**Kick-off: robot arm on a floor track, for tending machine tools**

Our customers run rows of lathes and want one machine to load them all, day and night. We need a six-axis robot arm that rides on a covered linear floor track and takes round parts out of racks. The control cabinet is a separate project.

**What it must do**
- Payload 165 kg, centred up to 250 mm ahead of the tool flange. Reach 2,655 mm to the wrist centre.
- Track 12 m long, with at least 9 m of travel, crossed in 8 s.
- Work in any direction round its foot.
- Grip parts of 205 to 225 mm diameter and up to 75 kg, and not drop them if air or current fails.
- Change its grip on a part without help from rack or machine.
- Repeat to ±0.2 mm.

**What it must fit**
- A lane 2 m wide, cable supply included. Fitters step over the track, so its cover stays under 400 mm.
- Customers' doors and cranes: nothing longer than 7 m or heavier than 1.5 t in one lift. The arm counts as one lift.
- Tool face ISO 9409-1-125-6-M10.
- 400 V three-phase, 2.5 kW on average; air at 6 bar.
- Coolant mist and chips: IP54.
- ISO 10218-1. A runaway of the track or of the three main axes must end at a mechanical stop.

**Business**
- 200 units a year.
- Manufacturing cost below €85,000, without the cabinet.
- We are a medium-sized machine builder with our own machining, sheet metal, welding, paint and assembly. Within a day's drive we can buy castings of all kinds, forgings, extrusions, plastic and rubber mouldings, gears, springs, heat treatment and electronics.

Please come back with a layout, the load cases and a verdict on every line above.

# The design

**What the loads come to**

1. **Worst pose.** The arm stretches level over the side of the track. The payload's centre is then 2,655 + 215 + 250 = 3,120 mm from the foot's axis: 165 × 9.81 × 3.12 = 5.05 kN m. The arm's own weight adds about as much (estimate), so I design for 10 kN m of roll.

2. **Links.** The shoulder stands 312 mm out and the lower arm is 1,075 mm long. The wrist centre lies 1,280 mm along the forearm, whose axis is 225 mm above the elbow's. With the lower arm leaning 76°, reach is 312 + 1,075 sin 76° + √(1,280² + 225²) = 2,655 mm.

**A 12 m track that goes through the door**

3. **Two 6 m sections.** A one-piece bed breaks the 7 m limit. Dowels and M16 bolts join the sections, and the middle rails and rack bridge the splice. A cast bed needs very large moulds; sawn 150 mm hollow section with laser-cut feet serves the cost aim. The seats are milled and ground after welding and stress relief.

4. **Rails under the cover.** A wider gauge would ease the roll load but fill the lane. At 720 mm, 10 kN m puts 14 kN on each rail, about 4.7 kN on each of three size 45 roller blocks if they share evenly. Saddles and risers reach round the cover's edge, so it needs no slot for chips to fall through.

5. **Drive.** About 1,755 kg moves. The motor gives 30 N m × 10 / 0.051 m, or 5.3 kN after losses, hence 3 m/s². At 1.6 m/s, 9 m takes 9/1.6 + 1.6/3 = 6.2 s. A jack screw sets the pinion's backlash in the rack. An energy chain beside the bed brings cables and air.

**Holding up an outstretched arm**

6. **Shoulder.** Payload and links ask for over 8 kN m (estimate). The motor through 203:1 gives 5.2 kN m. A larger motor and reducer would cost more, weigh more and draw current just to stand still. Three nested springs in a can push with 25.5 kN on a 0.215 m lever at full lean, or 5.5 kN m. The drive's own share is highest near 40° of lean, where the springs give much less. Two springs would leave it an estimated 4.85 kN m with the payload's centre at the tool flange. With it 250 mm ahead, 165 × 9.81 × 0.25 = 0.4 kN m come on top: 5.25 kN m, 1% over the rating. The third spring, inside the other two, makes the set 14% stiffer and takes off 0.23. That leaves 5.02 against 5.2 kN m, on an estimate, which is too close to count as shown: the links have to be weighed before release. If they prove heavier, stiffer springs or a stronger drive must make it up, as the drive's peak of 17 kN m covers only short holds. The third spring's wire works at up to 590 MPa, below the others' 620. A gas spring would be smaller, but its pressure needs watching.

7. **Elbow.** The payload asks for 165 × 9.81 × 1.765 = 2.9 kN m and the forearm with its wrist about 1 (estimate); 190:1 gives 4.8 kN m. Track, foot, shoulder and elbow share one motor size, which serves cost and spares.

8. **Wrist motors at the elbow.** At the wrist, three 10 kg motors would take 31 kg from the payload. Beside the elbow's axis they hardly load it. Three concentric shafts carry their motion forward. J4 and J5 give 1,200 N m each, against 165 × 9.81 × 0.465 = 753 N m. The price is that the wrist axes turn each other, which the controller must correct.

**Cables through a foot that turns a full circle**

9. **Open middle.** A motor on the foot's axis would block the cables. It stands 165 mm off and drives a gear pair ahead of a hollow 32:1 reducer, 180:1 in all. Cables lie loose for 1.7 m, coiled in the base and up through the middle, and share out the twist.

10. **Stop beyond 180°.** A fixed stop leaves a blind sector as wide as itself. A dog that swings over gives 186° either way. In a crash the stop's horn folds a steel tube, which takes an estimated 6.6 kJ against the arm's 6.0 kJ. In a runaway the motor pushes on with 30 kN over 84 mm, 2.5 kJ more: a thicker tube must take 8.5 kJ, and turret and base its higher force. Shoulder and elbow meet polyurethane buffers, the carriage hydraulic ones. These aren't proven yet: at 115°/s the stretched arm's payload alone brings ½ × 165 × 5.6² = 2.6 kJ onto a shoulder buffer 25 mm thick, so over 100 kN. Buffers, stop blocks and screws must be sized for the full crash energy before release.

**Round parts that must not fall**

11. **Gripper.** Vee fingers with hardened, serrated pads take 202 to 230 mm. Air and spring press 3,850 N a jaw. With friction of 0.45 the four pads hold 4 × 3,850 / (2 cos 20°) × 0.45 = 3,690 N; 75 kg lifted at 1 g needs 1,470 N. Springs of 1,200 N alone would hold 1,150 N against 736 N, a factor of 1.6. Those fitted press 1,550 N and hold 1,480 N, a factor of 2. With the jaws fully open they reach 1,850 N, and the air opens them with about 2,100 N. The fingers bear air and springs together at about 100 MPa, under a third of their yield.

12. **Nest.** A plastic-topped nest on the carriage lets the arm set a part down and take it from another side. 75 kg of solid steel stand up to 290 mm, and on a stand 200 mm high the turning turret would strike all parts over 713 − 581 = 132 mm. So the nest is bolted flat to the carriage's edge. Its pad lies 407 mm above the floor: such a part ends at 697 mm, 16 mm under the turret, and stands 14 mm outside the screws under its nose. The arm reaches it from outside with J3 at 58° and J5 at 88°, and from the side with 72° and 79°; their limits are 82° and 125°.

**Making 200 a year**

- Base, turret, lower arm, balancer can, wrist head and yoke: ductile iron, sand cast. Elbow and forearm: aluminium A356-T6, because they hang far out. Die casting tools would not pay at 200 a year; welded links would need many plates and the same machining.
- The moulds are printed sand. They need no patterns or draft and allow deep cores. Faces get 3 mm of stock.
- Gears: 42CrMo4, hobbed, teeth induction-hardened. Pins and shafts: turned and ground.
- Most plates, covers and brackets: laser-cut, bent where needed.
- Bought: motors, reducers, rails, rack, bearings, mitre gears, chain, gripper body, buffers and grease pump.

**Assembly and service**

1. Anchor the floor plates, level and shim the bed, and splice it.
2. Fit rails, racks, blocks, end stops, covers, carriage and drive.
3. Join turret, reducer and base on the bench. The reducer's screws go in from under the base, so this comes before the carriage.
4. Add shoulder drive and lower arm. Close the balancer in a press onto two caging screws, pin it on free of load, and run the screws back.
5. Add the upper arm, built on the bench, then gripper and harness.

The arm's main motors draw out with their gears. Eight M20 bolts release the arm.

**Check against the brief**

The model that follows lacks two changes asked for here: to the foot's stop, and to the elbow's walls and web. Both hold up its release, as do the weighing of the links and the sizing of the buffers with their blocks and screws.

| Target | Verdict |
|---|---|
| 165 kg, 250 mm ahead | Not yet met: the drives of elbow and wrist carry it, but the shoulder's has only 3% to spare in the worst pose (estimate), to be settled by weighing the links, and the elbow's walls are too thin as yet |
| Reach 2,655 mm | Met |
| 12 m track, 9 m travel | Met: 10.48 m |
| 9 m in 8 s | Met: 6.2 s by calculation |
| Any direction | Met: 370°, also with a part up to 290 mm high on the nest |
| Parts 205–225 mm, 75 kg | Met: 202–230 mm; factor 2.5 at 1 g |
| Hold without air or current | Met with the arm at rest: the springs alone give a factor of 2. In motion it relies on the air that a non-return valve keeps in the cylinder: to be tested |
| Change of grip | Met for parts up to 290 mm high, as high as 75 kg of solid steel stand. Not met for longer hollow ones, which the turning turret could strike: the controller refuses to set them down. This stays open: the nest must move farther out, unless the buyer has no such parts, which has to be asked |
| ±0.2 mm | To be tested; foot gears add about 0.2 mm of lost motion when approached from both sides |
| Lane 2 m | Met: 1.70 m |
| Cover under 400 mm | Met: 341 mm over its screws |
| 7 m, 1.5 t a lift | Length met: 6 m; arm about 1,090 kg and bed section 1,320 kg, to be weighed |
| Tool face | Met: six M10 on a 125 mm circle, 10 mm dowel hole, 80 mm recess |
| 400 V, 6 bar | Met: 400 V motors, gripper for 6 bar |
| 2.5 kW average | To be tested |
| Day and night | Not shown: the life of reducers, bearings, balancer springs and twisting cables has to be worked out for the customers' cycle |
| IP54 | To be tested |
| ISO 10218-1 | Stops fitted on track and three main axes, the foot's too weak as yet, the others' crash energy to be worked out; the rest to be tested |
| 200 a year | The processes suit it; machine hours and suppliers' capacity are still to be worked out |
| €85,000 | Not costed; stock-section bed, shared motors and pattern-free castings serve it |

Trade-offs I accept:
- Printed moulds cost more apiece than patterns would in a longer series.
- The wrist reducers are slimmer than stock ones, and the gripper's springs stronger: both must be ordered specially.
- The rack is greased by hand.
- The payload would allow heavier parts than 75 kg, but the heaviest could only be moved slowly, and without air they could fall: the controller refuses all over 75 kg.

Not accepted, but to be mended before release: the elbow's web reaches an estimated 130 MPa at peak torque, against a yield of 165 MPa. Test it first. Thicker walls and a wider web must bring it below 80 MPa, half the yield; the balancer leaves the shoulder an estimated 0.18 kN m for their weight.

design.py (build123d, millimetres) builds the pieces and their assembly, and ends with product, the parts list, where each made piece names the folder of its shop programs. Its other words: bodies: what moves as one, the first standing still; joins: how the copies of a body hold; joints: a tree, each at 0 in the pose drawn; stops: copies that meet at the end of a range; loops: pins that close a linkage; couples: gears, screws, belts and cables; followers: pushed along until they touch; springs: their two ends; order: each copy with the way it comes from, and how far; show: about six seconds of the product at work; stands: false if it is held, hung or bolted down; mounted: what a wall, door or bench holds; pushed: stays until it is moved on; yearly: how many are made in a year; spec: the ratings, loads, sizes and flows of such a product; drives: what moves each axis; tools: tool points with their payload; harnesses: wires and cables with their ends, holds and runs, cut to length; tolerances: datums, sizes and fits that matter, by piece. Part 1 of 5:

FILE: design.py
"""Six-axis industrial arm, 165 kg at 2,655 mm, on a 12 m covered floor track."""
import math
from collections import namedtuple
from functools import cache

from build123d import *


# ---------------------------------------------------------------- axes and pose
SEAT = 379                                   # the arm's seat above the floor
SHOULDER_X, SHOULDER_Z = 312, 670
LOWER_ARM, ELBOW_RISE, FOREARM, WRIST = 1075, 225, 1280, 215
J1, J2, J3, J4, J5, J6 = -127.5, 52.5, 7, -42, -66, 20
TRUNNION_X, TRUNNION_Z, CAN_Y = -305, 626, 150
CRANK = (-211, -39)                          # the rod pin on the lower arm
STOCK = 3                                    # left on castings for machining
PRESS, TIGHT = 0.03, 0.09                    # interference on the diameter: of pieces that are also shut in, and of those that nothing else holds
SNUG = 0.012                                 # that of a bearing's inner ring, and of a key
SLIP = 0.04                                  # play of a pilot, taken off the spigot

BASE = Pos(0, 0, SEAT)
TURRET = BASE * Rot(0, 0, J1 - 90)
LOWER = TURRET * Pos(SHOULDER_X, 0, SHOULDER_Z) * Rot(0, J2, 0)
UPPER = LOWER * Pos(0, 0, LOWER_ARM) * Rot(0, J3, 0)
HEAD = UPPER * Pos(FOREARM, 0, ELBOW_RISE) * Rot(J4, 0, 0)
YOKE = HEAD * Rot(0, J5, 0)
TOOL = YOKE * Pos(WRIST, 0, 0) * Rot(J6, 0, 0)

# ---------------------------------------------------------------- features
PITCH = {3: 0.5, 4: 0.7, 5: 0.8, 6: 1, 8: 1.25, 10: 1.5, 12: 1.75, 16: 2, 20: 2.5, 24: 3}
CLEARANCE = {3: 3.4, 4: 4.5, 5: 5.5, 6: 6.6, 8: 9, 10: 11, 12: 13.5, 16: 17.5, 20: 22}
COUNTERBORE = {6: 11, 8: 15, 10: 18, 12: 20, 16: 26, 20: 40}
LEAD = 0.8                                   # lead-in at the mouth of a seat
CENTRE = [(0, 0)]
UP = (Align.CENTER, Align.CENTER, Align.MIN)
DOWN = (Align.CENTER, Align.CENTER, Align.MAX)

# A feature's plane lies in the face that it is cut into, with z pointing out of the metal.
Holes = namedtuple("Holes", "plane spots d depth tap thread sink sink_d ream countersink", defaults=(0, 0, 0, 0, False, 0))
Seat = namedtuple("Seat", "plane d depth core start fit island lead", defaults=(0, 0, True, 0, 0))          # lead: the chamfer on its island
Flat = namedtuple("Flat", "plane width height depth", defaults=(0,))
Circlip = namedtuple("Circlip", "seat groove width thickness land")
Groove = namedtuple("Groove", "plane clip")                  # its plane is the face that the circlip holds
Sheet = namedtuple("Sheet", "path length thickness")
Plate = namedtuple("Plate", "corners thickness")
Gear = namedtuple("Gear", "module teeth start end")


def facing(way, x=0.0, y=0.0, z=0.0):
    """The plane through a point that looks along an axis. Its x is X, or Y if it looks along X."""
    normal = [0, 0, 0]
    normal["XYZ".index(way[1])] = 1 if way[0] == "+" else -1
    return Plane((x, y, z), (0, 1, 0) if way[1] == "X" else (1, 0, 0), normal)


def polar(radius, angle):
    return radius * math.cos(math.radians(angle)), radius * math.sin(math.radians(angle))


def ring(d, count, start=0.0):
    return [polar(d / 2, start + 360 * k / count) for k in range(count)]


def grid(xs, ys):
    return [(x, y) for x in xs for y in ys]


def slipped(d):
    """The spigot for a pilot bore."""
    return d - max(SLIP, round(d / 2500, 2))


def both(size):
    return -size, size


def oblong(x0, x1, y0, y1, r=0):
    return [(x0, y0, r), (x1, y0, r), (x1, y1, r), (x0, y1, r)]


def octagon(side, cut, r=0):
    a, b = side / 2, side / 2 - cut
    return [(x, y, r) for x, y in ((a, -b), (a, b), (b, a), (-b, a), (-a, b), (-a, -b), (-b, -a), (b, -a))]


def tapped(plane, spots, m, thread, through=False):
    drill = round(m - PITCH[m] + (0.05 if m == 8 else -0.05 if m == 12 else 0), 2)
    return Holes(plane, spots, drill, thread if through else thread + 3 * PITCH[m], m, thread)


def clear(plane, spots, m, depth, sink=0):
    return Holes(plane, spots, CLEARANCE[m], depth, sink=sink, sink_d=COUNTERBORE[m] if sink else 0)


def reamed(plane, spots, d, depth):
    return Holes(plane, spots, d, depth, ream=True)


def rounded(corners):
    """Runs (start, middle, end) at the corners (x, y, radius) of an outline; middle is None where it is sharp."""
    runs = []
    for before, here, after in zip([corners[-1], *corners], corners, [*corners[1:], corners[0]]):
        at, r = Vector(*here[:2]), here[2] if len(here) > 2 else 0
        if not r:
            runs.append((at, None, at))
            continue
        a, b = (Vector(*before[:2]) - at).normalized(), (Vector(*after[:2]) - at).normalized()
        half = math.acos(a.dot(b)) / 2
        reach = r / math.tan(half)
        runs.append((at + a * reach, at + (a + b).normalized() * (r / math.sin(half) - r), at + b * reach))
    return runs


def wrapped(circles, grow=0.0):
    """Runs of a band drawn anticlockwise round circles (x, y, radius); a negative radius is a hollow."""
    circles = [(Vector(x, y), r + grow) for x, y, r in circles]
    leaves = [math.degrees(math.atan2((q - p).Y, (q - p).X) - math.acos((r - s) / (q - p).length))
              for (p, r), (q, s) in zip(circles, [*circles[1:], circles[0]])]
    runs = []
    for (p, r), a, b in zip(circles, [leaves[-1], *leaves], leaves):
        turn = (b - a) % 360 if r > 0 else -((a - b) % 360)
        runs.append(tuple(p + Vector(*polar(r, a + turn * f)) for f in (0, 0.5, 1)))
    return runs


def sketch(runs, plane=Plane.XY):
    edges = []
    for (start, middle, end), following in zip(runs, [*runs[1:], runs[0]]):
        if middle is not None:
            edges.append(Edge.make_three_point_arc(start, middle, end))
        if (following[0] - end).length > 1e-6:
            edges.append(Edge.make_line(end, following[0]))
    return plane * Face(Wire(edges))


def pad(runs, plane, z0, z1, edge=0, mode=Mode.ADD):
    """Extrudes an outline from z0 to z1 of a plane; edge rounds both rims, or (near, far)."""
    with BuildPart() as feature:
        extrude(sketch(runs, Plane.XY.offset(z0)), z1 - z0, dir=(0, 0, 1))
        for end, r in zip((0, -1), edge if isinstance(edge, tuple) else (edge, edge)):
            if r:
                fillet(feature.edges().group_by(Axis.Z)[end], r)
    add(plane.location * feature.part, mode=mode)


def block(x0, x1, y0, y1, z0, z1, r=0, edge=0, mode=Mode.ADD):
    pad(rounded(oblong(x0, x1, y0, y1, r)), Plane.XY, z0, z1, edge, mode)


def spin(profile, plane=Plane.XY, mode=Mode.ADD):
    """Revolves corners (radius, z, rounding) about a plane's z."""
    section = Plane(plane.origin, plane.x_dir, -plane.y_dir)
    revolve(sketch(rounded(profile), section), Axis(plane.origin, plane.z_dir), mode=mode)


def barrel(d, z0, z1, plane=Plane.XY, bore=0, mode=Mode.ADD):
    spin(oblong(bore / 2, d / 2, z0, z1), plane, mode)


def shifted(plane, x, y, z=0):
    return Plane(plane.from_local_coords((x, y, z)), plane.x_dir, plane.z_dir)


def cutter(cut):
    """What one hole or seat takes away, about its own axis."""
    if isinstance(cut, Groove):
        return turned(oblong(*sorted((cut.clip.groove / 2, cut.clip.seat - cut.clip.groove / 2)), 0, cut.clip.width))
    r, air = cut.d / 2, 2 * STOCK
    if isinstance(cut, Seat):
        inner, top = cut.island / 2, -cut.start
        mouth = [(r, top - LEAD), (r + LEAD, top), (r + LEAD, top + 0.5), (r, top + 0.5)] if cut.fit else []
        nose = [(inner - cut.lead, top), (inner, top - cut.lead)] if cut.lead else []
        profile = [(inner, -cut.depth), (r, -cut.depth), *mouth, (r, top + air), (inner - cut.lead, top + air), *nose]
    else:
        wide, step = (cut.tap / 2, cut.thread) if cut.tap else (cut.sink_d / 2, cut.sink)
        top = air if cut.sink else 0.5
        mouth = [(r, -step), (wide, -step), (wide, top)] if step else [(r, top)]
        if cut.countersink:
            mouth = [(r, r - cut.countersink / 2), (cut.countersink / 2 + top, top)]
        profile = list(dict.fromkeys([(0, -cut.depth), (r, -cut.depth), *mouth, (0, top)]))
    with BuildPart() as tool:
        spin(profile)
    return tool.part


def machine(cuts):
    """Cuts a piece's faces, seats and holes."""
    for cut in cuts.values():
        if isinstance(cut, Flat):
            outline = oblong(*both(cut.width / 2), *both(cut.height / 2), 10 if cut.depth else 0)
            pad(rounded(outline), cut.plane, -cut.depth, 2 * STOCK, mode=Mode.SUBTRACT)
        else:
            tool = cutter(cut)
            add([cut.plane.location * Pos(*spot) * tool for spot in getattr(cut, "spots", CENTRE)], mode=Mode.SUBTRACT)


def plate(size, cuts=None):
    with BuildPart() as piece:
        extrude(sketch(rounded(size.corners)), size.thickness, dir=(0, 0, 1))
        machine(cuts or {})
    return piece.part


def bent(sheet, cuts):
    """Sheet along a path (x, z) of its middle, bent at an inside radius of 1.5 thicknesses; its length lies along y."""
    path, t = [Vector(*p) for p in sheet.path], sheet.thickness
    normals = [Vector(0, 0, 1).cross((b - a).normalized()) for a, b in zip(path, path[1:])]
    sides = {1: [], -1: []}
    for at, a, b in zip(path, [normals[0], *normals], [*normals, normals[-1]]):
        turn = a.cross(b).Z
        for side, corners in sides.items():
            corner = at + (a + b) * (side * t / 2 / (1 + a.dot(b)))
            corners.append((corner.X, corner.Y, 0 if abs(turn) < 1e-6 else 1.5 * t if turn * side > 0 else 2.5 * t))
    with BuildPart() as piece:
        extrude(sketch(rounded(sides[-1] + sides[1][::-1]), Plane.XZ), sheet.length / 2, both=True)
        machine(cuts)
    return piece.part


def turned(profile, cuts=None):
    with BuildPart() as piece:
        spin(profile)
        machine(cuts or {})
    return piece.part


def sleeve(bore, d, z0, z1, edge=0.5):
    """The profile of a ring or pin with broken edges."""
    a, b = bore / 2, d / 2
    outside = [(b - edge, z0), (b, z0 + edge), (b, z1 - edge), (b - edge, z1)]
    return outside + ([(a + edge, z1), (a, z1 - edge), (a, z0 + edge), (a + edge, z0)] if bore else [(0, z1), (0, z0)])


BACKLASH = 0.06                              # of the module


def flank(module, teeth, backlash=BACKLASH):
    """Radius and half angle of an involute tooth at its root, its flank's start, middle and tip."""
    pitch = module * teeth / 2
    base, root, tip = pitch * math.cos(math.radians(20)), pitch - 1.25 * module, pitch + module
    involute = lambda r: math.tan(math.acos(base / r)) - math.acos(base / r)
    half = lambda r: math.degrees((math.pi / 2 - backlash) / teeth + involute(pitch) - involute(max(r, base)))
    start = max(root, base)
    return [(r, half(r)) for r in (root, start, 0.55 * start + 0.45 * tip, tip)]


def toothed(module, teeth):
    root, start, middle, tip = flank(module, teeth)
    runs = []
    for k in range(teeth):
        at = lambda p, side: Vector(*polar(p[0], 360 * k / teeth + side * p[1]))
        runs += [(at(root, -1), None, at(root, -1)), (at(start, -1), at(middle, -1), at(tip, -1)),
                 (at(tip, 1), at(middle, 1), at(start, 1)), (at(root, 1), None, at(root, 1))]
    return runs


def spur_gear(profile, gear, cuts=None, keyway=None):
    """A turned blank with its teeth; keyway is (width, reach from the axis, from, to)."""
    tip = gear.module * (gear.teeth / 2 + 1)
    rim = tip - 2.5 * gear.module
    with BuildPart() as piece:
        pad(toothed(gear.module, gear.teeth), Plane.XY, gear.start, gear.end)
        barrel(2 * rim, gear.start, gear.end, mode=Mode.SUBTRACT)
        spin([(rim if r == tip and z >= gear.start else r, z) for r, z in profile])
        if keyway:
            block(0, keyway[1], *both(keyway[0] / 2), *keyway[2:], mode=Mode.SUBTRACT)
        machine(cuts or {})
    return piece.part


# ---------------------------------------------------------------- standard parts
ACROSS_FLATS = {10: 16, 12: 18, 16: 24, 20: 30, 24: 36}
HEX_HEAD = {10: 6.4, 16: 10, 20: 12.5}
KEY_SIZE = {3: 2.5, 4: 3, 5: 4, 6: 5, 8: 6, 10: 8, 12: 10, 16: 14, 20: 17}


@cache
def make_screw(standard, m, length):
    with BuildPart() as screw:
        Cylinder(m / 2, length, align=DOWN)
        top, key = 0, m / 2
        if standard == "ISO4762":
            top, key = m, KEY_SIZE[m]
            Cylinder({3: 5.5, 4: 7, 5: 8.5, 6: 10, 8: 13, 10: 16}.get(m, 1.5 * m) / 2, m, align=UP)
        elif standard == "ISO7380":
            top, key = 0.55 * m, KEY_SIZE[m] - 1
            Cone(0.875 * m, 0.45 * m, top, align=UP)
        elif standard == "ISO10642":
            Cone(m / 2, 1.12 * m, 0.62 * m, align=DOWN)
        if standard == "ISO4017":
            pad(rounded(ring(ACROSS_FLATS[m] / math.cos(math.pi / 6), 6)), Plane.XY, 0, HEX_HEAD[m])
        else:
            pad(rounded(ring(key / math.cos(math.pi / 6), 6)), Plane.XY, top - 0.4 * m, top, mode=Mode.SUBTRACT)
    return screw.part


def make_nut(m, height):
    with BuildPart() as nut:
        pad(rounded(ring(ACROSS_FLATS[m] / math.cos(math.pi / 6), 6)), Plane.XY, 0, height)
        Hole(m / 2)
    return nut.part


BEARINGS = {"6002": (15, 32, 9), "6703": (17, 23, 4), "6903": (17, 30, 7), "6003": (17, 35, 10), "6906": (30, 47, 9), "6006": (30, 55, 13), "6009": (45, 75, 16),
            "6910": (50, 72, 12), "6828": (140, 175, 18), "NA4909": (45, 68, 23), "RNA4910": (58, 72, 22), "GE40": (40, 62, 22)}
BEARING_KINDS = {"NA4909": "sealed, regreasable needle roller", "GE40": "sealed, regreasable spherical plain",
                 **dict.fromkeys(("6703", "6903", "6906", "6009"), "sealed deep-groove ball")}
# Every rolling bearing has a pressed ring, and so wide clearance; the 6009, pressed on both, loses 0.022 of its 0.030 to 0.051
BEARING_PLAY = {**dict.fromkeys(BEARINGS, " C3"), "6009": " C4", "GE40": ""}
BALL_SEAT, BALL_OVERHANG = 53, 3             # the GE40's sphere, and how far its inner ring stands out
BORE_CLIP = {35: Circlip(35, 37, 1.6, 1.5, 3.4), 55: Circlip(55, 58, 2.15, 2, 5), 68: Circlip(68, 71, 2.65, 2.5, 6.1)}        # DIN 472
SHAFT_CLIP = {45: Circlip(45, 42.5, 1.85, 1.75, 4.7), 50: Circlip(50, 47, 2.15, 2, 5.1)}                                     # DIN 471
SNAP_RING = Circlip(30, 29.2, 1.6, 1.5, 2.3)                                                                                 # SW 30, without lugs


def housing(size):
    """The bore that holds a bearing's outer ring: the middle of N7."""
    d = BEARINGS[size][1]
    return d - (0.02 if d < 70 else 0.03)


def push_fit(size):
    """The bore in which an outer ring slides: the middle of H7."""
    return BEARINGS[size][1] + 0.015


def make_circlip(clip):
    free = clip.groove / 2 + math.copysign(clip.land, clip.seat - clip.groove)
    with BuildPart() as circlip:
        spin(oblong(*sorted((clip.groove / 2, free)), 0, clip.thickness))
        block(0, clip.seat, *both(clip.seat / 10), 0, clip.thickness, mode=Mode.SUBTRACT)
    return circlip.part


def make_o_ring(bore, cord):
    with BuildPart() as seal:
        Torus((bore + cord) / 2, cord / 2)
    return seal.part


def race(size):
    """Radius of the balls' circle, and of a ball."""
    bore, d, _ = BEARINGS[size]
    return (bore + d) / 4, round(0.14 * (d - bore), 1)


def make_bearing_ring(size, outer):
    bore, d, width = BEARINGS[size]
    (middle, ball), s = race(size), 1 if outer else -1
    if size.startswith("N"):                             # its two rings meet where the needles run
        return turned(oblong(middle - 1.97, d / 2, 0, width) if outer else oblong(bore / 2, middle - 2, 0, width))
    if size.startswith("GE"):
        with BuildPart() as piece:
            barrel(d, *((0, width) if outer else (-BALL_OVERHANG, width + BALL_OVERHANG)), bore=bore)
            with Locations((0, 0, width / 2)):
                Sphere(BALL_SEAT / 2 + 0.03 * outer, mode=Mode.SUBTRACT if outer else Mode.INTERSECT)
        return piece.part
    with BuildPart() as piece:
        spin(oblong(middle + s * 0.6 * ball, d / 2 if outer else bore / 2, 0, width))
        with Locations((0, 0, width / 2)):
            Torus(middle, ball + 0.02, mode=Mode.SUBTRACT)
    return piece.part


def make_ball_cage(size):
    (middle, ball), z = race(size), BEARINGS[size][2] / 2
    with BuildPart() as cage:
        spin(oblong(middle - ball / 3, middle + ball / 3, z - ball / 2, z + ball / 2))
        with Locations((0, 0, z)), PolarLocations(middle, int(2 * middle / ball), 10):
            Sphere(ball)
    return cage.part


def make_lip_seal(bore, d, width):
    a, b = bore / 2, d / 2
    return turned([(b, 0), (b, width), (a + 2, width), (a, 3), (a, 1), (a + 3, 1), (a + 4, width - 2), (b - 2, width - 2), (b - 2, 0)])


def make_grease_plug(m=10):
    with BuildPart() as plug:
        Cylinder(m / 2, 0.8 * m, align=DOWN)
        pad(rounded(ring((m + 6) / math.cos(math.pi / 6), 6)), Plane.XY, 0, 6)
    return plug.part


def make_grease_nipple():
    with BuildPart() as nipple:
        spin([(0, -5.5), (3, -5.5), (3, 3), (2.3, 5.5), (3.25, 7.5, 2), (2, 10), (0, 10)])
        pad(rounded(ring(7 / math.cos(math.pi / 6), 6)), Plane.XY, 0, 3)
    return nipple.part


# Polyurethane plate buffers, each bonded to a steel back
Buffer = namedtuple("Buffer", "length width thickness")
J2_BUFFER, J3_BUFFER = Buffer(75, 45, 25), Buffer(60, 40, 25)


def buffer_holes(buffer):
    return clear(facing("+Z", z=buffer.thickness), grid(both(buffer.length / 2 - 12), [0]), 6, buffer.thickness, buffer.thickness - 4)


def make_plate_buffer(buffer):
    with BuildPart() as piece:
        block(*both(buffer.length / 2), *both(buffer.width / 2), 0, buffer.thickness, 4, (0, 3))
        machine({"screws": buffer_holes(buffer)})
    return piece.part


def flank_of(half_angle, buffer, radius, side=1):
    """A point of a stop block's flank. The joint's axis is the origin, and the buffer's face lies on a ray from it."""
    x, y, _ = Vector(*polar(radius, half_angle)) + Vector(*polar(buffer.thickness, half_angle - 90))
    return x, side * y


def buffer_seats(half_angle, buffer, radius, z):
    return {f"{name} buffer": tapped(Plane((*flank_of(half_angle, buffer, radius, s), z), (*polar(1, s * half_angle), 0), (*polar(1, s * (half_angle + 90)), 0)),
                                     buffer_holes(buffer).spots, 6, 10) for name, s in zip(("first", "second"), both(1))}


# Two-part cable clamps: the bundle runs along x, at half the height. The upper half is closed over the laid cables;
Clamp = namedtuple("Clamp", "bore height span")
TRUNK_CLAMP, ARM_CLAMP, BRANCH_CLAMP = Clamp(44, 55, 56), Clamp(34, 50, 52), Clamp(24, 35, 36)
HOSE_CLAMP, PIPE_CLAMP = Clamp(12, 20, 24), Clamp(4, 10, 16)
CLAMP_LENGTH, CLAMP_GRIP, CLINCH = 36, 10, 8.7


def clamp_holes(plane, clamp, through=0):
    return tapped(plane, grid([0], both(clamp.span / 2)), 6, through or CLAMP_GRIP + 3, bool(through))


def clinch_holes(plane, clamp, thickness):
    """A clamp's holes in thin sheet, for self-clinching nuts."""
    return reamed(plane, clamp_holes(plane, clamp).spots, CLINCH, thickness)


def make_clamp(clamp):
    with BuildPart() as piece:
        block(*both(CLAMP_LENGTH / 2), *both(clamp.span / 2 + 9), 0, clamp.height, 5, (0, 2))
        barrel(clamp.bore, *both(CLAMP_LENGTH), facing("+X", z=clamp.height / 2), mode=Mode.SUBTRACT)
        machine({"screws": clear(facing("+Z", z=clamp.height), grid([0], both(clamp.span / 2)), 6, clamp.height)})
    return piece.part


# ---------------------------------------------------------------- servomotors
# The shaft points along +z from the flange face; the sockets look along +x.
Motor = namedtuple("Motor", "side circle screw pilot length shaft reach key rotor stack cap")
MAIN_MOTOR = Motor(174, 200, 12, 114.3, 170, 35, 60, 10, 100, 92, 110)
WRIST_MOTOR = Motor(128, 145, 8, 110, 140, 24, 50, 8, 72, 68, 100)
MAIN_BORE, WRIST_BORE = MAIN_MOTOR.shaft - 0.05, WRIST_MOTOR.shaft - 0.04
INPUT_SEAL = (60, 80, 10)                    # FKM, for 12.4 m/s on the inputs of J1 to J3; their hardened lands have cones that open its lip
MOTOR_SEAL = (WRIST_MOTOR.shaft, 40, 7)      # the wrist motors stand in the gear case's grease, and come with it in their spigot
LAND = INPUT_SEAL[0] / 2
MOTOR_FLANGE, CAP_HEIGHT, CAP_RIM, BRAKE_WIDTH, MOTOR_BEARING, MOTOR_SPIGOT, MOTOR_PAD, SOCKET = 15, 40, 4, 26, 9, 4, 89, 14


def motor_holes(motor):
    return clear(facing("-Z", z=-MOTOR_FLANGE), ring(motor.circle, 4, 45), motor.screw, MOTOR_FLANGE)


def motor_sockets(motor):
    """The mouths of the power socket and of the encoder's."""
    return facing("+X", motor.side / 2 + SOCKET, 0, 30 - motor.length), facing("+X", motor.cap / 2 + SOCKET, 0, -motor.length - 18)


def motor_bearings(motor):
    return -18, 1.5 - motor.length


def make_motor_bearing(motor):
    return turned(sleeve(motor.shaft + 0.04, motor.shaft + 23.96, 0, MOTOR_BEARING))


def make_motor_stator(motor):
    with BuildPart() as stator:
        pad(rounded(octagon(motor.side, 8)), Plane.XY, -MOTOR_FLANGE, 0)
        pad(rounded(octagon(motor.side, 0.3 * motor.side, 6)), Plane.XY, -motor.length, -MOTOR_FLANGE, (4, 0))
        for z in (-MOTOR_FLANGE - 15, 56 - motor.length):          # the seams of its two end bells
            block(*both(motor.side), *both(motor.side), z, z + 1, mode=Mode.SUBTRACT)
            pad(rounded(octagon(motor.side - 2, 0.3 * motor.side, 6)), Plane.XY, z, z + 1)
        barrel(motor.pilot - SLIP, 0, MOTOR_SPIGOT)
        barrel(40 if motor == MAIN_MOTOR else 26, -SOCKET - 2, 0, motor_sockets(motor)[0])
        barrel(motor.rotor + 1.5, 12 - motor.length, -20, mode=Mode.SUBTRACT)
        barrel(motor.shaft + 0.06, -motor.length, MOTOR_SPIGOT, mode=Mode.SUBTRACT)
        if motor == WRIST_MOTOR:
            barrel(MOTOR_SEAL[1], MOTOR_SPIGOT - MOTOR_SEAL[2], MOTOR_SPIGOT, mode=Mode.SUBTRACT)
        for z in motor_bearings(motor):
            barrel(motor.shaft + 24, z - 0.05, z + MOTOR_BEARING + 0.05, mode=Mode.SUBTRACT)
        machine({"screws": motor_holes(motor)})
    return stator.part


def make_motor_rotor(motor):
    with BuildPart() as rotor:
        barrel(motor.shaft, -motor.length, motor.reach)
        barrel(motor.shaft + 10, 12.1 - motor.length, -20.1)
        barrel(motor.rotor, -25 - motor.stack, -25)
        block(0, motor.shaft / 2 + 3, *both(motor.key / 2 - 0.08), 16, motor.reach - 4)
    return rotor.part


def make_motor_brake(motor):
    return turned(oblong(motor.shaft / 2 + 5.3, motor.rotor / 2 + 0.75, 12 - motor.length, 12 + BRAKE_WIDTH - motor.length))


def make_motor_encoder(motor):
    with BuildPart() as cap:
        pad(rounded(octagon(motor.cap, 0.27 * motor.cap, 12)), Plane.XY, -motor.length - CAP_HEIGHT, -motor.length, (7, 0))
        rim = facing("-Z", z=-motor.length - CAP_RIM)
        pad(rounded(octagon(motor.cap + 8, 0.27 * motor.cap + 2, 12)), rim, -CAP_RIM, 0)
        for spot in ring(1.12 * motor.cap, 4, 45):         # four ears with their screws
            barrel(10, -CAP_RIM, 0, shifted(rim, *spot))
            add(shifted(rim, *spot).location * make_screw("ISO4762", 4, CAP_RIM))
        barrel(20, -SOCKET - 2, 0, motor_sockets(motor)[1])
        barrel(motor.cap - 40, -motor.length - 12, -motor.length, mode=Mode.SUBTRACT)
    return cap.part


def motor_seat(name, plane, drain):
    """The pad of a main motor: face, pilot, lip seal and screws. What passes the seal runs out by a tell-tale hole toward drain, before it reaches the motor."""
    return {f"{name} motor face": Flat(plane, 190, 190),
            f"{name} motor pilot": Seat(plane, MAIN_MOTOR.pilot, 11, 64),
            f"{name} seal seat": Seat(plane, INPUT_SEAL[1], 27, 64, 11),
            f"{name} seal drain": Holes(Plane(plane.offset(-7).origin + Vector(drain) * MOTOR_PAD, z_dir=drain), CENTRE, 5, MOTOR_PAD - 55),
            f"{name} motor screws": tapped(plane, ring(MAIN_MOTOR.circle, 4, 45), 12, 24)}


def motor_core(plane, depth):
    """The cast hollow behind such a pad."""
    r = MAIN_MOTOR.pilot / 2 - STOCK
    spin([(0, 4), (r, 4), (r, -5), (35, -5), (35, -depth), (0, -depth)], plane, Mode.SUBTRACT)


# ---------------------------------------------------------------- cycloidal reducers
# The output face is z = 0 and the body lies below it. front and back: the case flange's faces below the output.
Reducer = namedtuple("Reducer", "flange body output height front back circle count screw spots out_screw spigot bore")
J1_REDUCER = Reducer(490, 420, 380, 110, 115, 145, 455, 24, 12, ring(300, 16), 16, 180, 140)
J2_REDUCER = Reducer(395, 340, 290, 155, 25, 55, 368, 24, 12, ring(210, 21), 16, 150, 58)
J3_REDUCER = Reducer(320, 274, 230, 130, 20, 45, 297, 16, 12, [polar(95, 120 * g + 15 * k - 7.5) for g in range(3) for k in range(6)], 12, 140, 58)
# The wrist's three are ordered to its outline, which is slimmer than their maker's stock series
J4_REDUCER = Reducer(196, 160, 138, 80, 32, 52, 178, 12, 8, ring(114, 12, 15), 10, 70, 64)
J5_REDUCER = Reducer(196, 160, 138, 80, 59, 74, 178, 12, 8, ring(114, 12, 15), 10, 70, 50)
J6_REDUCER = Reducer(176, 142, 120, 48, 15, 30, 159, 12, 8, ring(100, 12, 15), 8, 60, 46)
SPIGOT, PILOT, SLEEVE_FLANGE = 5, 15, 92
CORD, GLAND_DEPTH, GLAND_WIDTH, CASE_SEAL, OUTPUT_SEAL = 2, 1.5, 2.7, 3, 4      # O-rings, squeezed 25%: behind the case's flange, and round the output's spigot


def case_holes(unit):
    return clear(facing("+Z", z=-unit.front), ring(unit.circle, unit.count, 180 / unit.count), unit.screw, unit.back - unit.front)


def output_holes(unit):
    if unit == J4_REDUCER:                               # its screws come through from behind
        return clear(facing("-Z", z=-unit.height), unit.spots, unit.out_screw, unit.height, 7)
    return tapped(Plane.XY, unit.spots, unit.out_screw, 2 * unit.out_screw - 1, through=True)


def output_seal(unit):
    """The circle of the output face's O-ring: round the spigot, or round screws that come through."""
    return unit.output - 7 if unit == J4_REDUCER else unit.spigot + 2 * OUTPUT_SEAL


def case_seat(name, plane, unit, thread, pilot=PILOT + 1, through=False):
    return {f"{name} case face": Seat(plane, unit.flange + 24, 0, unit.body - 2 * STOCK, fit=False),
            f"{name} case pilot": Seat(plane, unit.body, pilot, unit.body - 2 * STOCK),
            f"{name} case screws": tapped(plane, case_holes(unit).spots, unit.screw, thread, through)}


def gear_room(unit):
    """Where the discs run: from z, to z, the pin ring's radius and the cranks' circle."""
    return -round(0.68 * unit.height), -round(0.36 * unit.height), unit.output / 2 - 6, (unit.output + unit.bore) / 2 - 6


def make_reducer_case(unit):
    low, high, pins, _ = gear_room(unit)
    r, inside, end = slipped(unit.body) / 2, unit.output / 2 + 0.04, -unit.height
    if unit.height > unit.back + PILOT:
        tail = [(r, -unit.back - PILOT), (r - 6, -unit.back - PILOT), (r - 6, end)]
    elif unit.height > unit.back:
        tail = [(r, end)]
    else:
        tail = [(r, -unit.back - 7), (r - 12, -unit.back - 7), (r - 12, end - 5), (SLEEVE_FLANGE + 1, end - 5), (SLEEVE_FLANGE + 1, end - 1), (inside, end - 1)]
    near, far, root = GLAND_WIDTH / 2 - unit.back - CASE_SEAL, -GLAND_WIDTH / 2 - unit.back - CASE_SEAL, unit.body / 2 - GLAND_DEPTH
    return turned([(inside, -5), (r, -5), (r, -unit.front), (unit.flange / 2, -unit.front), (unit.flange / 2, -unit.back), (r, -unit.back),
                   (r, near), (root, near), (root, far), (r, far), *tail, (inside, end), (inside, low + 0.05), (pins, low + 0.05), (pins, high - 0.05), (inside, high - 0.05)],
                  {"screws": case_holes(unit)})


def make_reducer_carrier(unit, open_inside=False):
    """Output flange and hold flange, on the two main bearings; three posts join them through the discs."""
    low, high, pins, cranks = gear_room(unit)
    with BuildPart() as carrier:
        barrel(unit.output, high, 0)
        barrel(unit.output, -unit.height, low)
        barrel(slipped(unit.spigot), 0, SPIGOT)
        if open_inside:
            for post, crank in zip(ring(cranks, 3, 60), ring(cranks, 3)):
                barrel(40, low, high, facing("+Z", *post))
                barrel(26, -unit.height, high + 8, facing("+Z", *crank), mode=Mode.SUBTRACT)
                barrel(cranks - unit.bore + 2, -unit.height, 13 - unit.height, facing("+Z", *crank), mode=Mode.SUBTRACT)
        else:
            barrel(2 * pins - 2, low, high)
            barrel(unit.bore + 10.2, -20.05, -9.95, mode=Mode.SUBTRACT)
        barrel(unit.bore, -unit.height, SPIGOT, mode=Mode.SUBTRACT)
        if unit != J1_REDUCER:
            barrel(output_seal(unit) + GLAND_WIDTH, -GLAND_DEPTH, 0, bore=output_seal(unit) - GLAND_WIDTH, mode=Mode.SUBTRACT)
        machine({"screws": output_holes(unit)})
    return carrier.part


def input_journal(unit):
    """The end of a small reducer's input that runs in its carrier, with a collar."""
    r = unit.bore / 2 - 0.03
    return [(r, -20), (r + 5, -20), (r + 5, -10), (r, -10), (r, -2)]


def make_reducer_disc(unit, lobes=39):
    low, high, pins, cranks = gear_room(unit)
    step, thickness = 360 / lobes, (high - low) / 2 - 0.5
    at = lambda r, k: Vector(*polar(r, k * step))
    with BuildPart() as disc:
        pad([(at(pins - 3, k + f), at(pins - 3 + rise, k + f + 0.25), at(pins - 3, k + f + 0.5))
             for k in range(lobes) for f, rise in ((0, 2), (0.5, -2))], Plane.XY, 0, thickness)
        for d, spots in ((unit.bore + 4, CENTRE), (48, ring(cranks, 3, 60)), (26, ring(cranks, 3))):
            with Locations(*spots):
                Hole(d / 2)
    return disc.part


def make_reducer_crank(unit):
    """An eccentric shaft with its planet gear."""
    _, high, _, cranks = gear_room(unit)
    r, end = (cranks - unit.bore) / 2 - 1, 1 - unit.height
    return turned([(0, end), (r, end), (r, end + 11), (13, end + 11), (13, high + 8), (0, high + 8)])


MOTOR_GAP = 55                               # from a main reducer's tail to its motor's flange


def make_input_gear():
    """The input gear of a main reducer, in its motor's coordinates."""
    with BuildPart() as gear:
        spin([(MAIN_BORE / 2, 10), (LAND, 10), (LAND, 42), (27.5, 48), (27.5, 78), (26, 80), (0, 80), (0, 62), (MAIN_BORE / 2, 62)])
        block(0, 20.8, -5, 5, 10, 62, mode=Mode.SUBTRACT)
    return gear.part


# ---------------------------------------------------------------- track bed
TRACK_START, SECTION, SECTIONS = -1650, 6000, 2          # the near end
SECTION_YS = [TRACK_START + SECTION * (k + 0.5) for k in range(SECTIONS)]
TRACK_END = TRACK_START + SECTIONS * SECTION
FOOT_PITCH, FEET = 1120, 6
FOOT_YS = [FOOT_PITCH * (k - (FEET - 1) / 2) for k in range(FEET)]
GAUGE = 720                                              # between the rails
RAIL_Z, SEAT_BAR, BEAM, BEAM_WALL = 215, 19.5, 150, 6
BEAM_Z = RAIL_Z - SEAT_BAR - BEAM
FLOOR_PLATE = Plate(oblong(-725, 725, -645, 850, 5), 20)
FOOT = Plate(oblong(-610, 610, -65, 65, 8), 20)
FOOT_Z, ANCHOR_X, ANCHOR_Y = BEAM_Z - FOOT.thickness, 578, 34
FLOOR_CUTS = {"clamp screws": tapped(facing("+Z", z=FLOOR_PLATE.thickness), grid(both(ANCHOR_X), [y - ANCHOR_Y for y in both(FOOT_PITCH / 2)]), 16, FLOOR_PLATE.thickness, True),
              "anchors": clear(facing("+Z", z=FLOOR_PLATE.thickness), grid(both(665), [y - 50 for y in both(FOOT_PITCH / 2)]), 20, FLOOR_PLATE.thickness)}
FOOT_CUTS = {"clamp screws": Holes(facing("+Z", z=FOOT.thickness), grid(both(ANCHOR_X), [-ANCHOR_Y]), 20, FOOT.thickness),
             "levelling screws": tapped(facing("+Z", z=FOOT.thickness), grid(both(ANCHOR_X), [ANCHOR_Y]), 20, FOOT.thickness, True)}
GUSSET = Plate([(0, 0), (120, 0), (120, 35), (15, BEAM), (0, BEAM)], 15)
END_HALF = (GAUGE + BEAM) / 2 + 55
END_PLATE = Plate(oblong(*both(END_HALF), 0, BEAM, 3), 20)
SPLICE_SPOTS = grid([x + s for x in both(GAUGE / 2) for s in both(BEAM / 2 + 27)], (40, 110))          # on both sides of each beam
END_CUTS = {"splice bolts": clear(facing("+Z", z=END_PLATE.thickness), SPLICE_SPOTS, 16, END_PLATE.thickness),
            "dowels": reamed(facing("+Z", z=END_PLATE.thickness), grid(both(190), [BEAM / 2]), 16, END_PLATE.thickness)}
BEAM_LENGTH = SECTION - 2 * END_PLATE.thickness
BUFFER_Z, BUFFER_LENGTH = 296, 200                       # end stops
_half = [(END_HALF, 0, 10), (END_HALF, BEAM, 25), (410, 200, 25), (410, 290, 25)]
STOP_PLATE = Plate(_half + [(-x, z, r) for x, z, r in _half[::-1]], 20)
STOP_CUTS = {"bolts": Holes(facing("+Z", z=STOP_PLATE.thickness), SPLICE_SPOTS, 17.5, STOP_PLATE.thickness),
             "earth screw": tapped(facing("+Z", 0, 30, STOP_PLATE.thickness), CENTRE, 6, STOP_PLATE.thickness, True),
             "buffers": tapped(facing("+Z", z=STOP_PLATE.thickness), grid(both(GAUGE / 2), [BUFFER_Z - BEAM_Z]), 20, STOP_PLATE.thickness, True)}

# Size 45 roller rails, as far out as the rack allows, and a module 4 rack
RAIL_WIDTH, RAIL_HEIGHT, RAIL_PITCH, BLOCK_HEIGHT = 45, 38, 105, 60
RAIL_LENGTH, SPLICE_Y = 38 * RAIL_PITCH, TRACK_START + SECTION          # the middle rail and the middle rack bridge the splice
RAIL_SPOTS = [(0, RAIL_PITCH * (k - 18.5)) for k in range(38)]
RAIL_HOLES = clear(facing("+Z", z=RAIL_HEIGHT), RAIL_SPOTS, 12, RAIL_HEIGHT, 17)
BLOCK_HOLES = tapped(facing("+Z", z=BLOCK_HEIGHT), grid(both(50), both(40)), 12, 20, True)
BLOCK_PORT, TEE_RISE, TEE_REACH = tapped(facing("+X", 43, 75, 24), CENTRE, 6, 8, True), 11, 14
RACK_LENGTH, RACK_TEETH, RACK_WIDTH, RACK_X, RACK_BACK, RACK_SCREW = 2000, 150, 39, -460, 35, 22
RACK_MODULE, TRACK_PINION = RACK_LENGTH / RACK_TEETH / math.pi, 24


def rack_cuts(length):
    top = facing("+Z", RACK_SCREW, 0, RACK_WIDTH)
    return {"screws": clear(top, grid([0], range(125 - length // 2, length // 2, 250)), 10, RACK_WIDTH, 11),
            "dowels": reamed(top, grid([0], range(500 - length // 2, length // 2, 1000)), 10, RACK_WIDTH)}


# The bed is straightened and stress-relieved after welding. Its seats, and the shoulders that rail and rack are pushed against, are then milled
# a bar at a time to a laser's line, and the seats ground from end to end. edges and seat count from the rail's middle, or from the rack's pitch line
SeatBar = namedtuple("SeatBar", "edges seat length")
BAR_STOCK = 25
RAIL_BAR, RACK_BAR = SeatBar(both(32.5), (-RAIL_WIDTH / 2, 32.5), RAIL_LENGTH / 2), SeatBar((10, 55), (10, RACK_BACK), RACK_LENGTH)
RAIL_BAR_CUTS = {"rail screws": tapped(facing("+Z", z=SEAT_BAR), [(0, RAIL_PITCH * k) for k in range(-9, 10)], 12, SEAT_BAR, True)}
RACK_BAR_CUTS = {"rack screws": tapped(facing("+Z", RACK_SCREW, 0, SEAT_BAR), rack_cuts(RACK_LENGTH)["screws"].spots, 10, SEAT_BAR, True),
                 "dowels": reamed(facing("+Z", RACK_SCREW, 0, SEAT_BAR), rack_cuts(RACK_LENGTH)["dowels"].spots, 10, SEAT_BAR)}

COVER_Z = 332                                            # underside of the walkway
COVER = Sheet([(-428, -14), (-401, 2), (401, 2), (428, -14)], SECTION / 2 - 4, 4)
COVER_SCREW_X, BULKHEAD_FLANGE = 220, 38
COVER_CUTS = {"screws": Holes(facing("+Z", z=COVER.thickness), grid(both(COVER_SCREW_X), [y - SECTION / 4 for y in FOOT_YS[FEET // 2:]]), 10, COVER.thickness)}
BULKHEAD = Sheet([(-BULKHEAD_FLANGE, 0), (-BULKHEAD_FLANGE, COVER_Z - BEAM_Z - 4), (BULKHEAD_FLANGE - 14, COVER_Z - BEAM_Z - 4)], GAUGE - BEAM, 8)
BULKHEAD_CUTS = {"cover screws": tapped(facing("+Z", z=COVER_Z - BEAM_Z), grid([0], both(COVER_SCREW_X)), 8, BULKHEAD.thickness, True)}


def make_floor_plate():
    return plate(FLOOR_PLATE, FLOOR_CUTS)


def make_foot():
    return plate(FOOT, FOOT_CUTS)


def make_shim_pack():
    with BuildPart() as pack:
        block(*both(25), *both(25), 0, FOOT_Z - FLOOR_PLATE.thickness, 3)
        block(-40, 8.5, *both(8.5), -1, FOOT_Z, 8, mode=Mode.SUBTRACT)
    return pack.part


def make_gusset():
    return plate(GUSSET)


def make_end_plate():
    return plate(END_PLATE, END_CUTS)


def make_stop_plate():
    return plate(STOP_PLATE, STOP_CUTS)


def make_beam():
    with BuildPart() as beam:
        with BuildSketch(Plane.XZ):
            RectangleRounded(BEAM, BEAM, 2 * BEAM_WALL)
            RectangleRounded(BEAM - 2 * BEAM_WALL, BEAM - 2 * BEAM_WALL, BEAM_WALL, mode=Mode.SUBTRACT)
        extrude(amount=BEAM_LENGTH / 2, both=True)
    return beam.part


def seat_bar(size, cuts):
    with BuildPart() as bar:
        block(*size.edges, *both(size.length / 2), 0, BAR_STOCK)
        block(*size.seat, *both(size.length / 2), SEAT_BAR, BAR_STOCK, mode=Mode.SUBTRACT)
        machine(cuts)
    return bar.part


def make_rail_seat():
    return seat_bar(RAIL_BAR, RAIL_BAR_CUTS)


def make_rack_seat():
    return seat_bar(RACK_BAR, RACK_BAR_CUTS)


def make_bulkhead():
    return bent(BULKHEAD, BULKHEAD_CUTS)


def make_track_cover():
    return bent(COVER, COVER_CUTS)


def rail_section(play=0.0):
    w = RAIL_WIDTH / 2 + play
    side = [(w, 0), (w, 12), (w - 5, 17), (w - 5, 24), (w, 29), (w, RAIL_HEIGHT - 3), (w - 3, RAIL_HEIGHT + play)]
    return rounded(side + [(-x, z) for x, z in side[::-1]])


def make_rail():
    with BuildPart() as rail:
        pad(rail_section(), Plane.XZ, *both(RAIL_LENGTH / 2))
        machine({"screws": RAIL_HOLES})
    return rail.part


def make_guide_block():
    with BuildPart() as runner:
        block(-43, 43, -85, 85, 10, BLOCK_HEIGHT - 3)
        block(-60, 60, -64, 64, BLOCK_HEIGHT - 20, BLOCK_HEIGHT)
        pad(rail_section(0.04), Plane.XZ, -90, 90, mode=Mode.SUBTRACT)
        machine({"screws": BLOCK_HOLES, "grease port": BLOCK_PORT})
    return runner.part


def make_metering_tee(through=True):
    """Without its through port it is the elbow that ends a line."""
    with BuildPart() as tee:
        barrel(6, -6, 0)
        block(-6, 6, -6, 6, 0, TEE_RISE + 6, 2)
        barrel(9, -TEE_REACH if through else 0, TEE_REACH, facing("+X", z=TEE_RISE))
    return tee.part


def make_rack(length):
    """The pitch line lies on x = 0."""
    m, slope = RACK_MODULE, math.tan(math.radians(20))
    teeth = [(x, math.pi * m * (k + 0.5) - length / 2 + side * (math.pi * m / 4 + x * slope - 0.05))
             for k in range(RACK_TEETH * length // RACK_LENGTH) for x, side in ((1.25 * m, -1), (-m, -1), (-m, 1), (1.25 * m, 1))]
    ends = [(1.25 * m, length / 2), (RACK_BACK, length / 2), (RACK_BACK, -length / 2), (1.25 * m, -length / 2)]
    with BuildPart() as rack:
        pad(rounded(teeth + ends), Plane.XY, 0, RACK_WIDTH)
        machine(rack_cuts(length))
    return rack.part


def make_track_buffer():
    return turned([(0, -20), (10, -20), (10, 0), (30, 0), (30, 110), (11, 110), (11, 180), (22, 180), (22, BUFFER_LENGTH, 4), (0, BUFFER_LENGTH)])


# ---------------------------------------------------------------- carriage
# Saddles and risers are ground to height in sets of six, and the risers seat in strips milled under the plate. They reach round the cover's edge, 95 off the rail
BLOCK_YS, SADDLE_LENGTH, SADDLE, RISER, RISER_WIDTH, RISER_SEAT = (-260, 230, 720), 140, 34.5, 44.5, 40, 3
CARRIAGE_HALF, CARRIAGE_NEAR, CARRIAGE_FAR, DRIVE_EDGE = 475, -420, 1040, -660
SADDLE_Z = RAIL_Z + BLOCK_HEIGHT
CARRIAGE_Z = SADDLE_Z + SADDLE + RISER - RISER_SEAT
RISER_X, RISER_SCREWS = CARRIAGE_HALF - RISER_WIDTH / 2, both(40)
SADDLE_EDGES = (-65, CARRIAGE_HALF - GAUGE / 2)
DRIVE_AT = (RACK_X - RACK_MODULE * TRACK_PINION / 2, 925)            # behind the turret
CARRIAGE = Plate([(-CARRIAGE_HALF, CARRIAGE_NEAR, 10), (CARRIAGE_HALF, CARRIAGE_NEAR, 10), (CARRIAGE_HALF, CARRIAGE_FAR, 10),
                  (DRIVE_EDGE, CARRIAGE_FAR, 20), (DRIVE_EDGE, 815, 20), (-CARRIAGE_HALF, 815, 15)], 30)
DECK = CARRIAGE_Z + CARRIAGE.thickness
BASE_BOLTS = [(sx * x, sy * y) for sx, sy in grid(both(1), both(1)) for x, y in ((274, 205), (250, 262))]
BASE_PINS = [(s * 215, s * 225) for s in both(1)]                    # a round and a diamond pin
GEARBOX_NOSE, GEARBOX_HEIGHT, GEARBOX_FLANGE, TRACK_RATIO = 130, 170, 210, 10
# The gearbox's pilot is a slot, and a jack screw sets the pinion's backlash
MESH_TRAVEL, JACK_BLOCK, JACK_X, JACK_Z = 0.75, (25, 90, 25), -640, 12
JACK_CUTS = {"screws": clear(facing("+Z", z=JACK_BLOCK[2]), grid([0], both(30)), 12, JACK_BLOCK[2]),
             "jack screw": tapped(facing("-X", -JACK_BLOCK[0] / 2, 0, JACK_Z), CENTRE, 10, JACK_BLOCK[0], True)}
GEARBOX_HOLES = clear(facing("+Z", z=20), ring(250, 4, 45), 12, 20)
GEARBOX_TAPS = tapped(facing("+Z", z=GEARBOX_HEIGHT), ring(MAIN_MOTOR.circle, 4, 45), 12, 25, True)
NEST_Y, NEST_SCREWS = -545, grid((-55, 0, 55), [160])
BRACKET_Y, BRACKET_SCREWS = 500, grid((-455, -415), both(60))
FEED_CLAMP = Plane((-290, 790, CARRIAGE.thickness), (1, 0, 0), (0, 0, 1))
PINION_GUARD = Sheet([(-114.5, -165), (-114.5, 1.5), (114.5, 1.5), (114.5, -165)], 178, 3)
PINION_GUARD_PLANE, PINION_GUARD_SCREWS = facing("-X", DRIVE_EDGE, 927.5, -60), grid(both(70), [-75])
PINION_GUARD_CUTS = {"screws": clear(facing("+Z", z=PINION_GUARD.thickness), PINION_GUARD_SCREWS, 6, PINION_GUARD.thickness)}
PUMP_AT, PUMP_SCREWS = (330, 930), grid(both(65), [0])
GREASE_Y, GROMMETS = 845, [(-450, 804), (450, 860)]
# Inside the base the trunk's greased coil slides on a plastic plate
GLIDE_PLATE, GLIDE_SCREWS = Plate(octagon(520, 152, 120), 3), ring(80, 3, 90)
GLIDE_PLATE_CUTS = {"screws": clear(facing("+Z", z=GLIDE_PLATE.thickness), GLIDE_SCREWS, 6, GLIDE_PLATE.thickness)}
_top = facing("+Z", z=CARRIAGE.thickness)
PIPE_CLAMPS = [shifted(_top, x, GREASE_Y) for x in (190, -80, -350)]
CARRIAGE_CUTS = {"riser screws": clear(_top, grid(both(RISER_X), [y + s for y in BLOCK_YS for s in RISER_SCREWS]), 20, CARRIAGE.thickness),
                 "riser dowels": reamed(_top, grid(both(RISER_X), BLOCK_YS), 12, CARRIAGE.thickness),
                 **{f"riser seat {k}": Flat(facing("-Z", x, y), 60, SADDLE_LENGTH + 24, RISER_SEAT) for k, (x, y) in enumerate(grid(both(RISER_X + 6), BLOCK_YS), 1)},
                 "base pins": reamed(_top, BASE_PINS, 16, CARRIAGE.thickness),
                 "robot seat": Flat(shifted(_top, 0, 85), 630, 830, DECK - SEAT),
                 **{f"gearbox pilot {name}": Seat(shifted(_top, DRIVE_AT[0] + x, DRIVE_AT[1]), GEARBOX_NOSE, CARRIAGE.thickness + 0.5, GEARBOX_NOSE - 12)
                    for name, x in zip(("out", "in"), both(MESH_TRAVEL))},
                 "jack block screws": tapped(shifted(_top, JACK_X, DRIVE_AT[1]), JACK_CUTS["screws"].spots, 12, CARRIAGE.thickness, True),
                 "base bolts": tapped(_top, BASE_BOLTS, 20, CARRIAGE.thickness, True),
                 "gearbox screws": tapped(shifted(_top, *DRIVE_AT), GEARBOX_HOLES.spots, 12, CARRIAGE.thickness, True),
                 "lifting holes": tapped(_top, grid(both(380), (-370, 320, 1005)), 12, CARRIAGE.thickness, True),
                 "guard screws": tapped(PINION_GUARD_PLANE, PINION_GUARD_SCREWS, 6, 12),
                 "nest screws": tapped(shifted(_top, 0, NEST_Y), NEST_SCREWS, 8, 18),
                 "bracket screws": tapped(shifted(_top, 0, BRACKET_Y), BRACKET_SCREWS, 8, 18),
                 "pump screws": tapped(shifted(_top, *PUMP_AT), PUMP_SCREWS, 8, 18),
                 "glide plate screws": tapped(_top, GLIDE_SCREWS, 6, 14),
                 "grommets": Holes(_top, GROMMETS, 10, CARRIAGE.thickness),
                 **{f"pipe clamp {k}": clamp_holes(at, PIPE_CLAMP) for k, at in enumerate(PIPE_CLAMPS, 1)},
                 "earth screw": tapped(shifted(_top, -205, 690), CENTRE, 6, 12),
                 "clamp screws": clamp_holes(FEED_CLAMP, TRUNK_CLAMP)}
SADDLE_CUTS = {"block screws": clear(facing("+Z", z=SADDLE), BLOCK_HOLES.spots, 12, SADDLE, 13),
               "riser screws": tapped(facing("+Z", z=SADDLE), grid([RISER_X - GAUGE / 2], RISER_SCREWS), 20, SADDLE, True),
               "dowel": reamed(facing("+Z", RISER_X - GAUGE / 2, 0, SADDLE), CENTRE, 12, SADDLE)}
RISER_CUTS = {"screws": clear(facing("+Z", z=RISER), grid([0], RISER_SCREWS), 20, RISER),          # they keep its joints shut up to 2,400 N m
              "dowel": reamed(facing("+Z", z=RISER), CENTRE, 12, RISER)}


def make_carriage_plate():
    return plate(CARRIAGE, CARRIAGE_CUTS)


def make_glide_plate():
    return plate(GLIDE_PLATE, GLIDE_PLATE_CUTS)


def make_pinion_guard():
    return bent(PINION_GUARD, PINION_GUARD_CUTS)


def make_saddle():
    with BuildPart() as saddle:
        block(*SADDLE_EDGES, *both(SADDLE_LENGTH / 2), 0, SADDLE)
        machine(SADDLE_CUTS)
    return saddle.part


def make_riser():
    with BuildPart() as riser:
        Box(RISER_WIDTH, SADDLE_LENGTH, RISER, align=UP)
        machine(RISER_CUTS)
    return riser.part


def make_jack_block():
    with BuildPart() as piece:
        Box(*JACK_BLOCK, align=UP)
        machine(JACK_CUTS)
    return piece.part


def make_diamond_pin():
    """Its relieved head takes up 0.12 either way in the distance to the round pin."""
    with BuildPart() as pin:
        spin(sleeve(0, 16 + PRESS, -24, 0, 0.8))
        spin(sleeve(0, 15.94, -2, 16, 0.8))
        for s in both(1):
            pad(rounded([(s * 1.5, 9), (s * 5, 0), (s * 1.5, -9), (s * 9, -9), (s * 9, 9)]), Plane.XY, 0, 16, mode=Mode.SUBTRACT)
    return pin.part

def make_gearbox_case():
    with BuildPart() as case:
        pad(rounded(octagon(GEARBOX_FLANGE, 10)), Plane.XY, 0, 20)
        barrel(GEARBOX_NOSE - SLIP, -110, 0)
        barrel(165, 20, GEARBOX_HEIGHT - 25)
        pad(rounded(octagon(MAIN_MOTOR.side, 14)), Plane.XY, GEARBOX_HEIGHT - 25, GEARBOX_HEIGHT)
        spin([(0, -110), (27.53, -110), (27.53, 20), (60, 20), (60, 70), (30.03, 70), (30.03, 90), (40, 90), (40, 100), (30.03, 100),
              (30.03, GEARBOX_HEIGHT - 6), (MAIN_MOTOR.pilot / 2, GEARBOX_HEIGHT - 6), (MAIN_MOTOR.pilot / 2, GEARBOX_HEIGHT), (0, GEARBOX_HEIGHT)], mode=Mode.SUBTRACT)
        machine({"screws": GEARBOX_HOLES, "motor screws": GEARBOX_TAPS})
    return case.part


PINION_Z, PINION_WIDTH, END_WASHER = RAIL_Z - DECK + 1, 40, 5
SHAFT_END = tapped(facing("-Z", z=PINION_Z), CENTRE, 20, 42, True)


def make_gearbox_output():
    """Planet carrier and keyed shaft."""
    with BuildPart() as output:
        barrel(55, PINION_Z, 21)
        barrel(116, 20.1, 69.9)
        barrel(61, 50, 70, mode=Mode.SUBTRACT)
        block(0, 31.5, -7.98, 7.98, PINION_Z + 2, PINION_Z + PINION_WIDTH - 2)
        machine({"end screw": SHAFT_END})
    return output.part


def make_track_pinion():
    with BuildPart() as pinion:
        pad(toothed(RACK_MODULE, TRACK_PINION), Plane.XY, 0, PINION_WIDTH)
        barrel(55 - PRESS, 0, PINION_WIDTH, mode=Mode.SUBTRACT)
        block(0, 31.8, -8, 8, 0, PINION_WIDTH, mode=Mode.SUBTRACT)
    return pinion.part


def make_gearbox_input():
    """Its bore is a keyed slip fit on the motor's shaft."""
    with BuildPart() as sun:
        barrel(60, 51, GEARBOX_HEIGHT - 10)
        barrel(78, 90.1, 99.9)
        barrel(MAIN_MOTOR.shaft + 0.02, GEARBOX_HEIGHT - 62, GEARBOX_HEIGHT, mode=Mode.SUBTRACT)
        block(0, 20.8, -5, 5, GEARBOX_HEIGHT - 62, GEARBOX_HEIGHT, mode=Mode.SUBTRACT)
    return sun.part


PUMP_SOCKET = facing("-X", -60, 0, 50)
PUMP_OUTLETS = [facing("-Y", -25, -58, 20), facing("+X", 58, -25, 45)]
PUMP_HOLES = clear(facing("+Z", z=6), PUMP_SCREWS, 8, 6)


def make_lubricator():
    with BuildPart() as pump:
        block(-80, 80, -50, 50, 0, 6, 6)
        block(-50, 50, -50, 50, 6, 80, 10)
        barrel(14, -12, 0, PUMP_SOCKET)
        for outlet in PUMP_OUTLETS:
            barrel(9, -10, 0, outlet)
        spin([(0, 80), (45, 80), (45, 190, 12), (0, 190)])
        machine({"screws": PUMP_HOLES})
    return pump.part


# The nest on the carriage's near edge: while the carriage stands, a part is set on its end face on the pad and taken again from another side.
# It lies so low and so far out that the turret turns over a part 290 high
NEST = Plate(oblong(-80, 80, -45, 200, 8), 16)
NEST_PAD = Plate(oblong(-42, 42, -34, 34, 10), 10)
NEST_CUTS = {"screws": clear(facing("+Z", z=NEST.thickness), NEST_SCREWS, 8, NEST.thickness),
             "pad screw": tapped(facing("+Z", z=NEST.thickness), CENTRE, 8, NEST.thickness, True)}
PAD_SINK = 1                                 # the screw's head lies so far under the pad's face
PAD_CUTS = {"screw": Holes(facing("+Z", z=NEST_PAD.thickness), CENTRE, CLEARANCE[8], NEST_PAD.thickness, countersink=2.24 * 8 + 2 * PAD_SINK)}


def make_nest():
    return plate(NEST, NEST_CUTS)


def make_nest_pad():
    return plate(NEST_PAD, PAD_CUTS)


# ---------------------------------------------------------------- energy chain
CHAIN_X, CHAIN_WIDTH, CHAIN_HEIGHT, CHAIN_PITCH, CHAIN_TURN = -850, 190, 60, 74, 20
LOWER_LINKS, BEND_LINKS, UPPER_LINKS, BRACKET_Z, CHAIN_FIXED_Y = 83, 9, 13, -42, 5616
SLEEPER, SLEEPER_WALL, SLEEPER_X = 50, 5, (-970, -630)
TRAY_Z, TRAY_HALF, TRAY_SCREW_X = FLOOR_PLATE.thickness + SLEEPER, CHAIN_WIDTH / 2 + 8, 55
TRAY = Sheet([(-TRAY_HALF, 105), (-TRAY_HALF, 2), (TRAY_HALF, 2), (TRAY_HALF, 105)], SECTION / 2 - 4, 4)          # its walls guide the upper run too
TRAY_CUTS = {"screws": Holes(facing("+Z", z=TRAY.thickness), grid(both(TRAY_SCREW_X), [y - SECTION / 4 for y in FOOT_YS[FEET // 2:]]), 5.5, TRAY.thickness, countersink=11.2),
             "cable way and drain": Holes(facing("+Z", z=TRAY.thickness), CENTRE, 150, TRAY.thickness)}
SLEEPER_CUTS = {"tray screws": tapped(facing("+Z", z=SLEEPER), grid(both(TRAY_SCREW_X), [0]), 5, SLEEPER_WALL, True)}
# Past the fixed end the upper run glides on decks as high as the lower run
GLIDE_DECK = Sheet([(3.5 - TRAY_HALF, -40), (3.5 - TRAY_HALF, -1.5), (TRAY_HALF - 3.5, -1.5), (TRAY_HALF - 3.5, -40)], SECTION / 4 - 4, 3)
GLIDE_YS = [TRACK_END - SECTION / 4 * (k + 0.5) for k in range(3)]
GLIDE_CUTS = {"driver holes": Holes(Plane.XY, grid(both(TRAY_SCREW_X), [SECTION_YS[1] + y - at for at in GLIDE_YS for y in FOOT_YS if abs(SECTION_YS[1] + y - at) < SECTION / 8]), 12, 3)}
CHAIN_Z = TRAY_Z + TRAY.thickness + CHAIN_HEIGHT / 2
_fall = CHAIN_Z + CHAIN_PITCH / math.tan(math.radians(CHAIN_TURN / 2)) - (DECK + BRACKET_Z + CHAIN_HEIGHT / 2)
CHAIN_SAG = math.degrees(math.asin(_fall / (UPPER_LINKS * CHAIN_PITCH)))
CHAIN_TURNS = [0] * LOWER_LINKS + [CHAIN_TURN] * BEND_LINKS + [CHAIN_SAG] + [0] * (UPPER_LINKS - 1)
CHAIN_PLACES = [Pos(CHAIN_X, CHAIN_FIXED_Y, CHAIN_Z) * Rot(0, 0, -90)]      # from the fixed end on: x along the link, z to the inside of the loop
for _turn in CHAIN_TURNS[1:]:
    CHAIN_PLACES.append(CHAIN_PLACES[-1] * Pos(CHAIN_PITCH, 0, 0) * Rot(0, -_turn, 0))
_last_pin = (CHAIN_PLACES[-1] * Pos(CHAIN_PITCH, 0, 0)).position
CHAIN_PIN, CHAIN_PLATE, CHAIN_PLAY, END_FLOOR, END_SCREWS, COMB_X = 20, 7, 0.3, 7, 54, 95
CHAIN_END_HOLES = clear(facing("+Z", END_SCREWS, 0, END_FLOOR - CHAIN_HEIGHT / 2), grid([0], both(TRAY_SCREW_X)), 5, END_FLOOR)
MOVING_END = Pos(_last_pin) * Rot(0, 0, 90)
CHAIN_BRACKET = Sheet([(-975, BRACKET_Z - 3), (-660, BRACKET_Z - 3), (-590, 3), (-395, 3)], 240, 6)
BRACKET_CUTS = {"screws": clear(facing("+Z", z=6), BRACKET_SCREWS, 8, 6),
                "chain screws": tapped(facing("+Z", CHAIN_X, _last_pin.Y + END_SCREWS - BRACKET_Y, BRACKET_Z), grid(both(TRAY_SCREW_X), [0]), 5, 6, True)}


def chain_cheeks(start, end, outer):
    """A pair of side plates, round about the pivot at start; the inner pair carries the pins, the outer one takes them."""
    half, r = CHAIN_WIDTH / 2, math.copysign(CHAIN_HEIGHT / 2, end - start)
    outline = rounded([(start - r, -r, abs(r)), (end, -r), (end, r), (start - r, r, abs(r))])
    for side in (Plane.XZ, facing("+Y")):
        if outer:
            pad(outline, side, half - CHAIN_PLATE, half)
            barrel(CHAIN_PIN + CHAIN_PLAY, half - CHAIN_PLATE, half, shifted(side, start, 0), mode=Mode.SUBTRACT)
        else:
            pad(outline, side, half - 2 * CHAIN_PLATE, half - CHAIN_PLATE - CHAIN_PLAY)
            barrel(CHAIN_PIN, half - CHAIN_PLATE - 1, half, shifted(side, start, 0))


def make_chain_link():
    inside, r, middle = CHAIN_WIDTH / 2 - 2 * CHAIN_PLATE, CHAIN_HEIGHT / 2, CHAIN_PITCH / 2
    with BuildPart() as link:
        chain_cheeks(0, middle + 5, True)
        chain_cheeks(CHAIN_PITCH, middle - 5, False)
        for s in both(1):
            block(middle - 5, middle + 5, s * inside, s * CHAIN_WIDTH / 2, -r, r)
        for z in (-r, r - 6):
            block(middle - 15, middle + 15, *both(inside - 0.5), z, z + 6)
            block(middle - 5, middle + 15, *both(inside), z, z + 6)
        for y in both(42):
            block(middle - 10, middle + 10, y - 2, y + 2, 6 - r, r - 6)
    return link.part
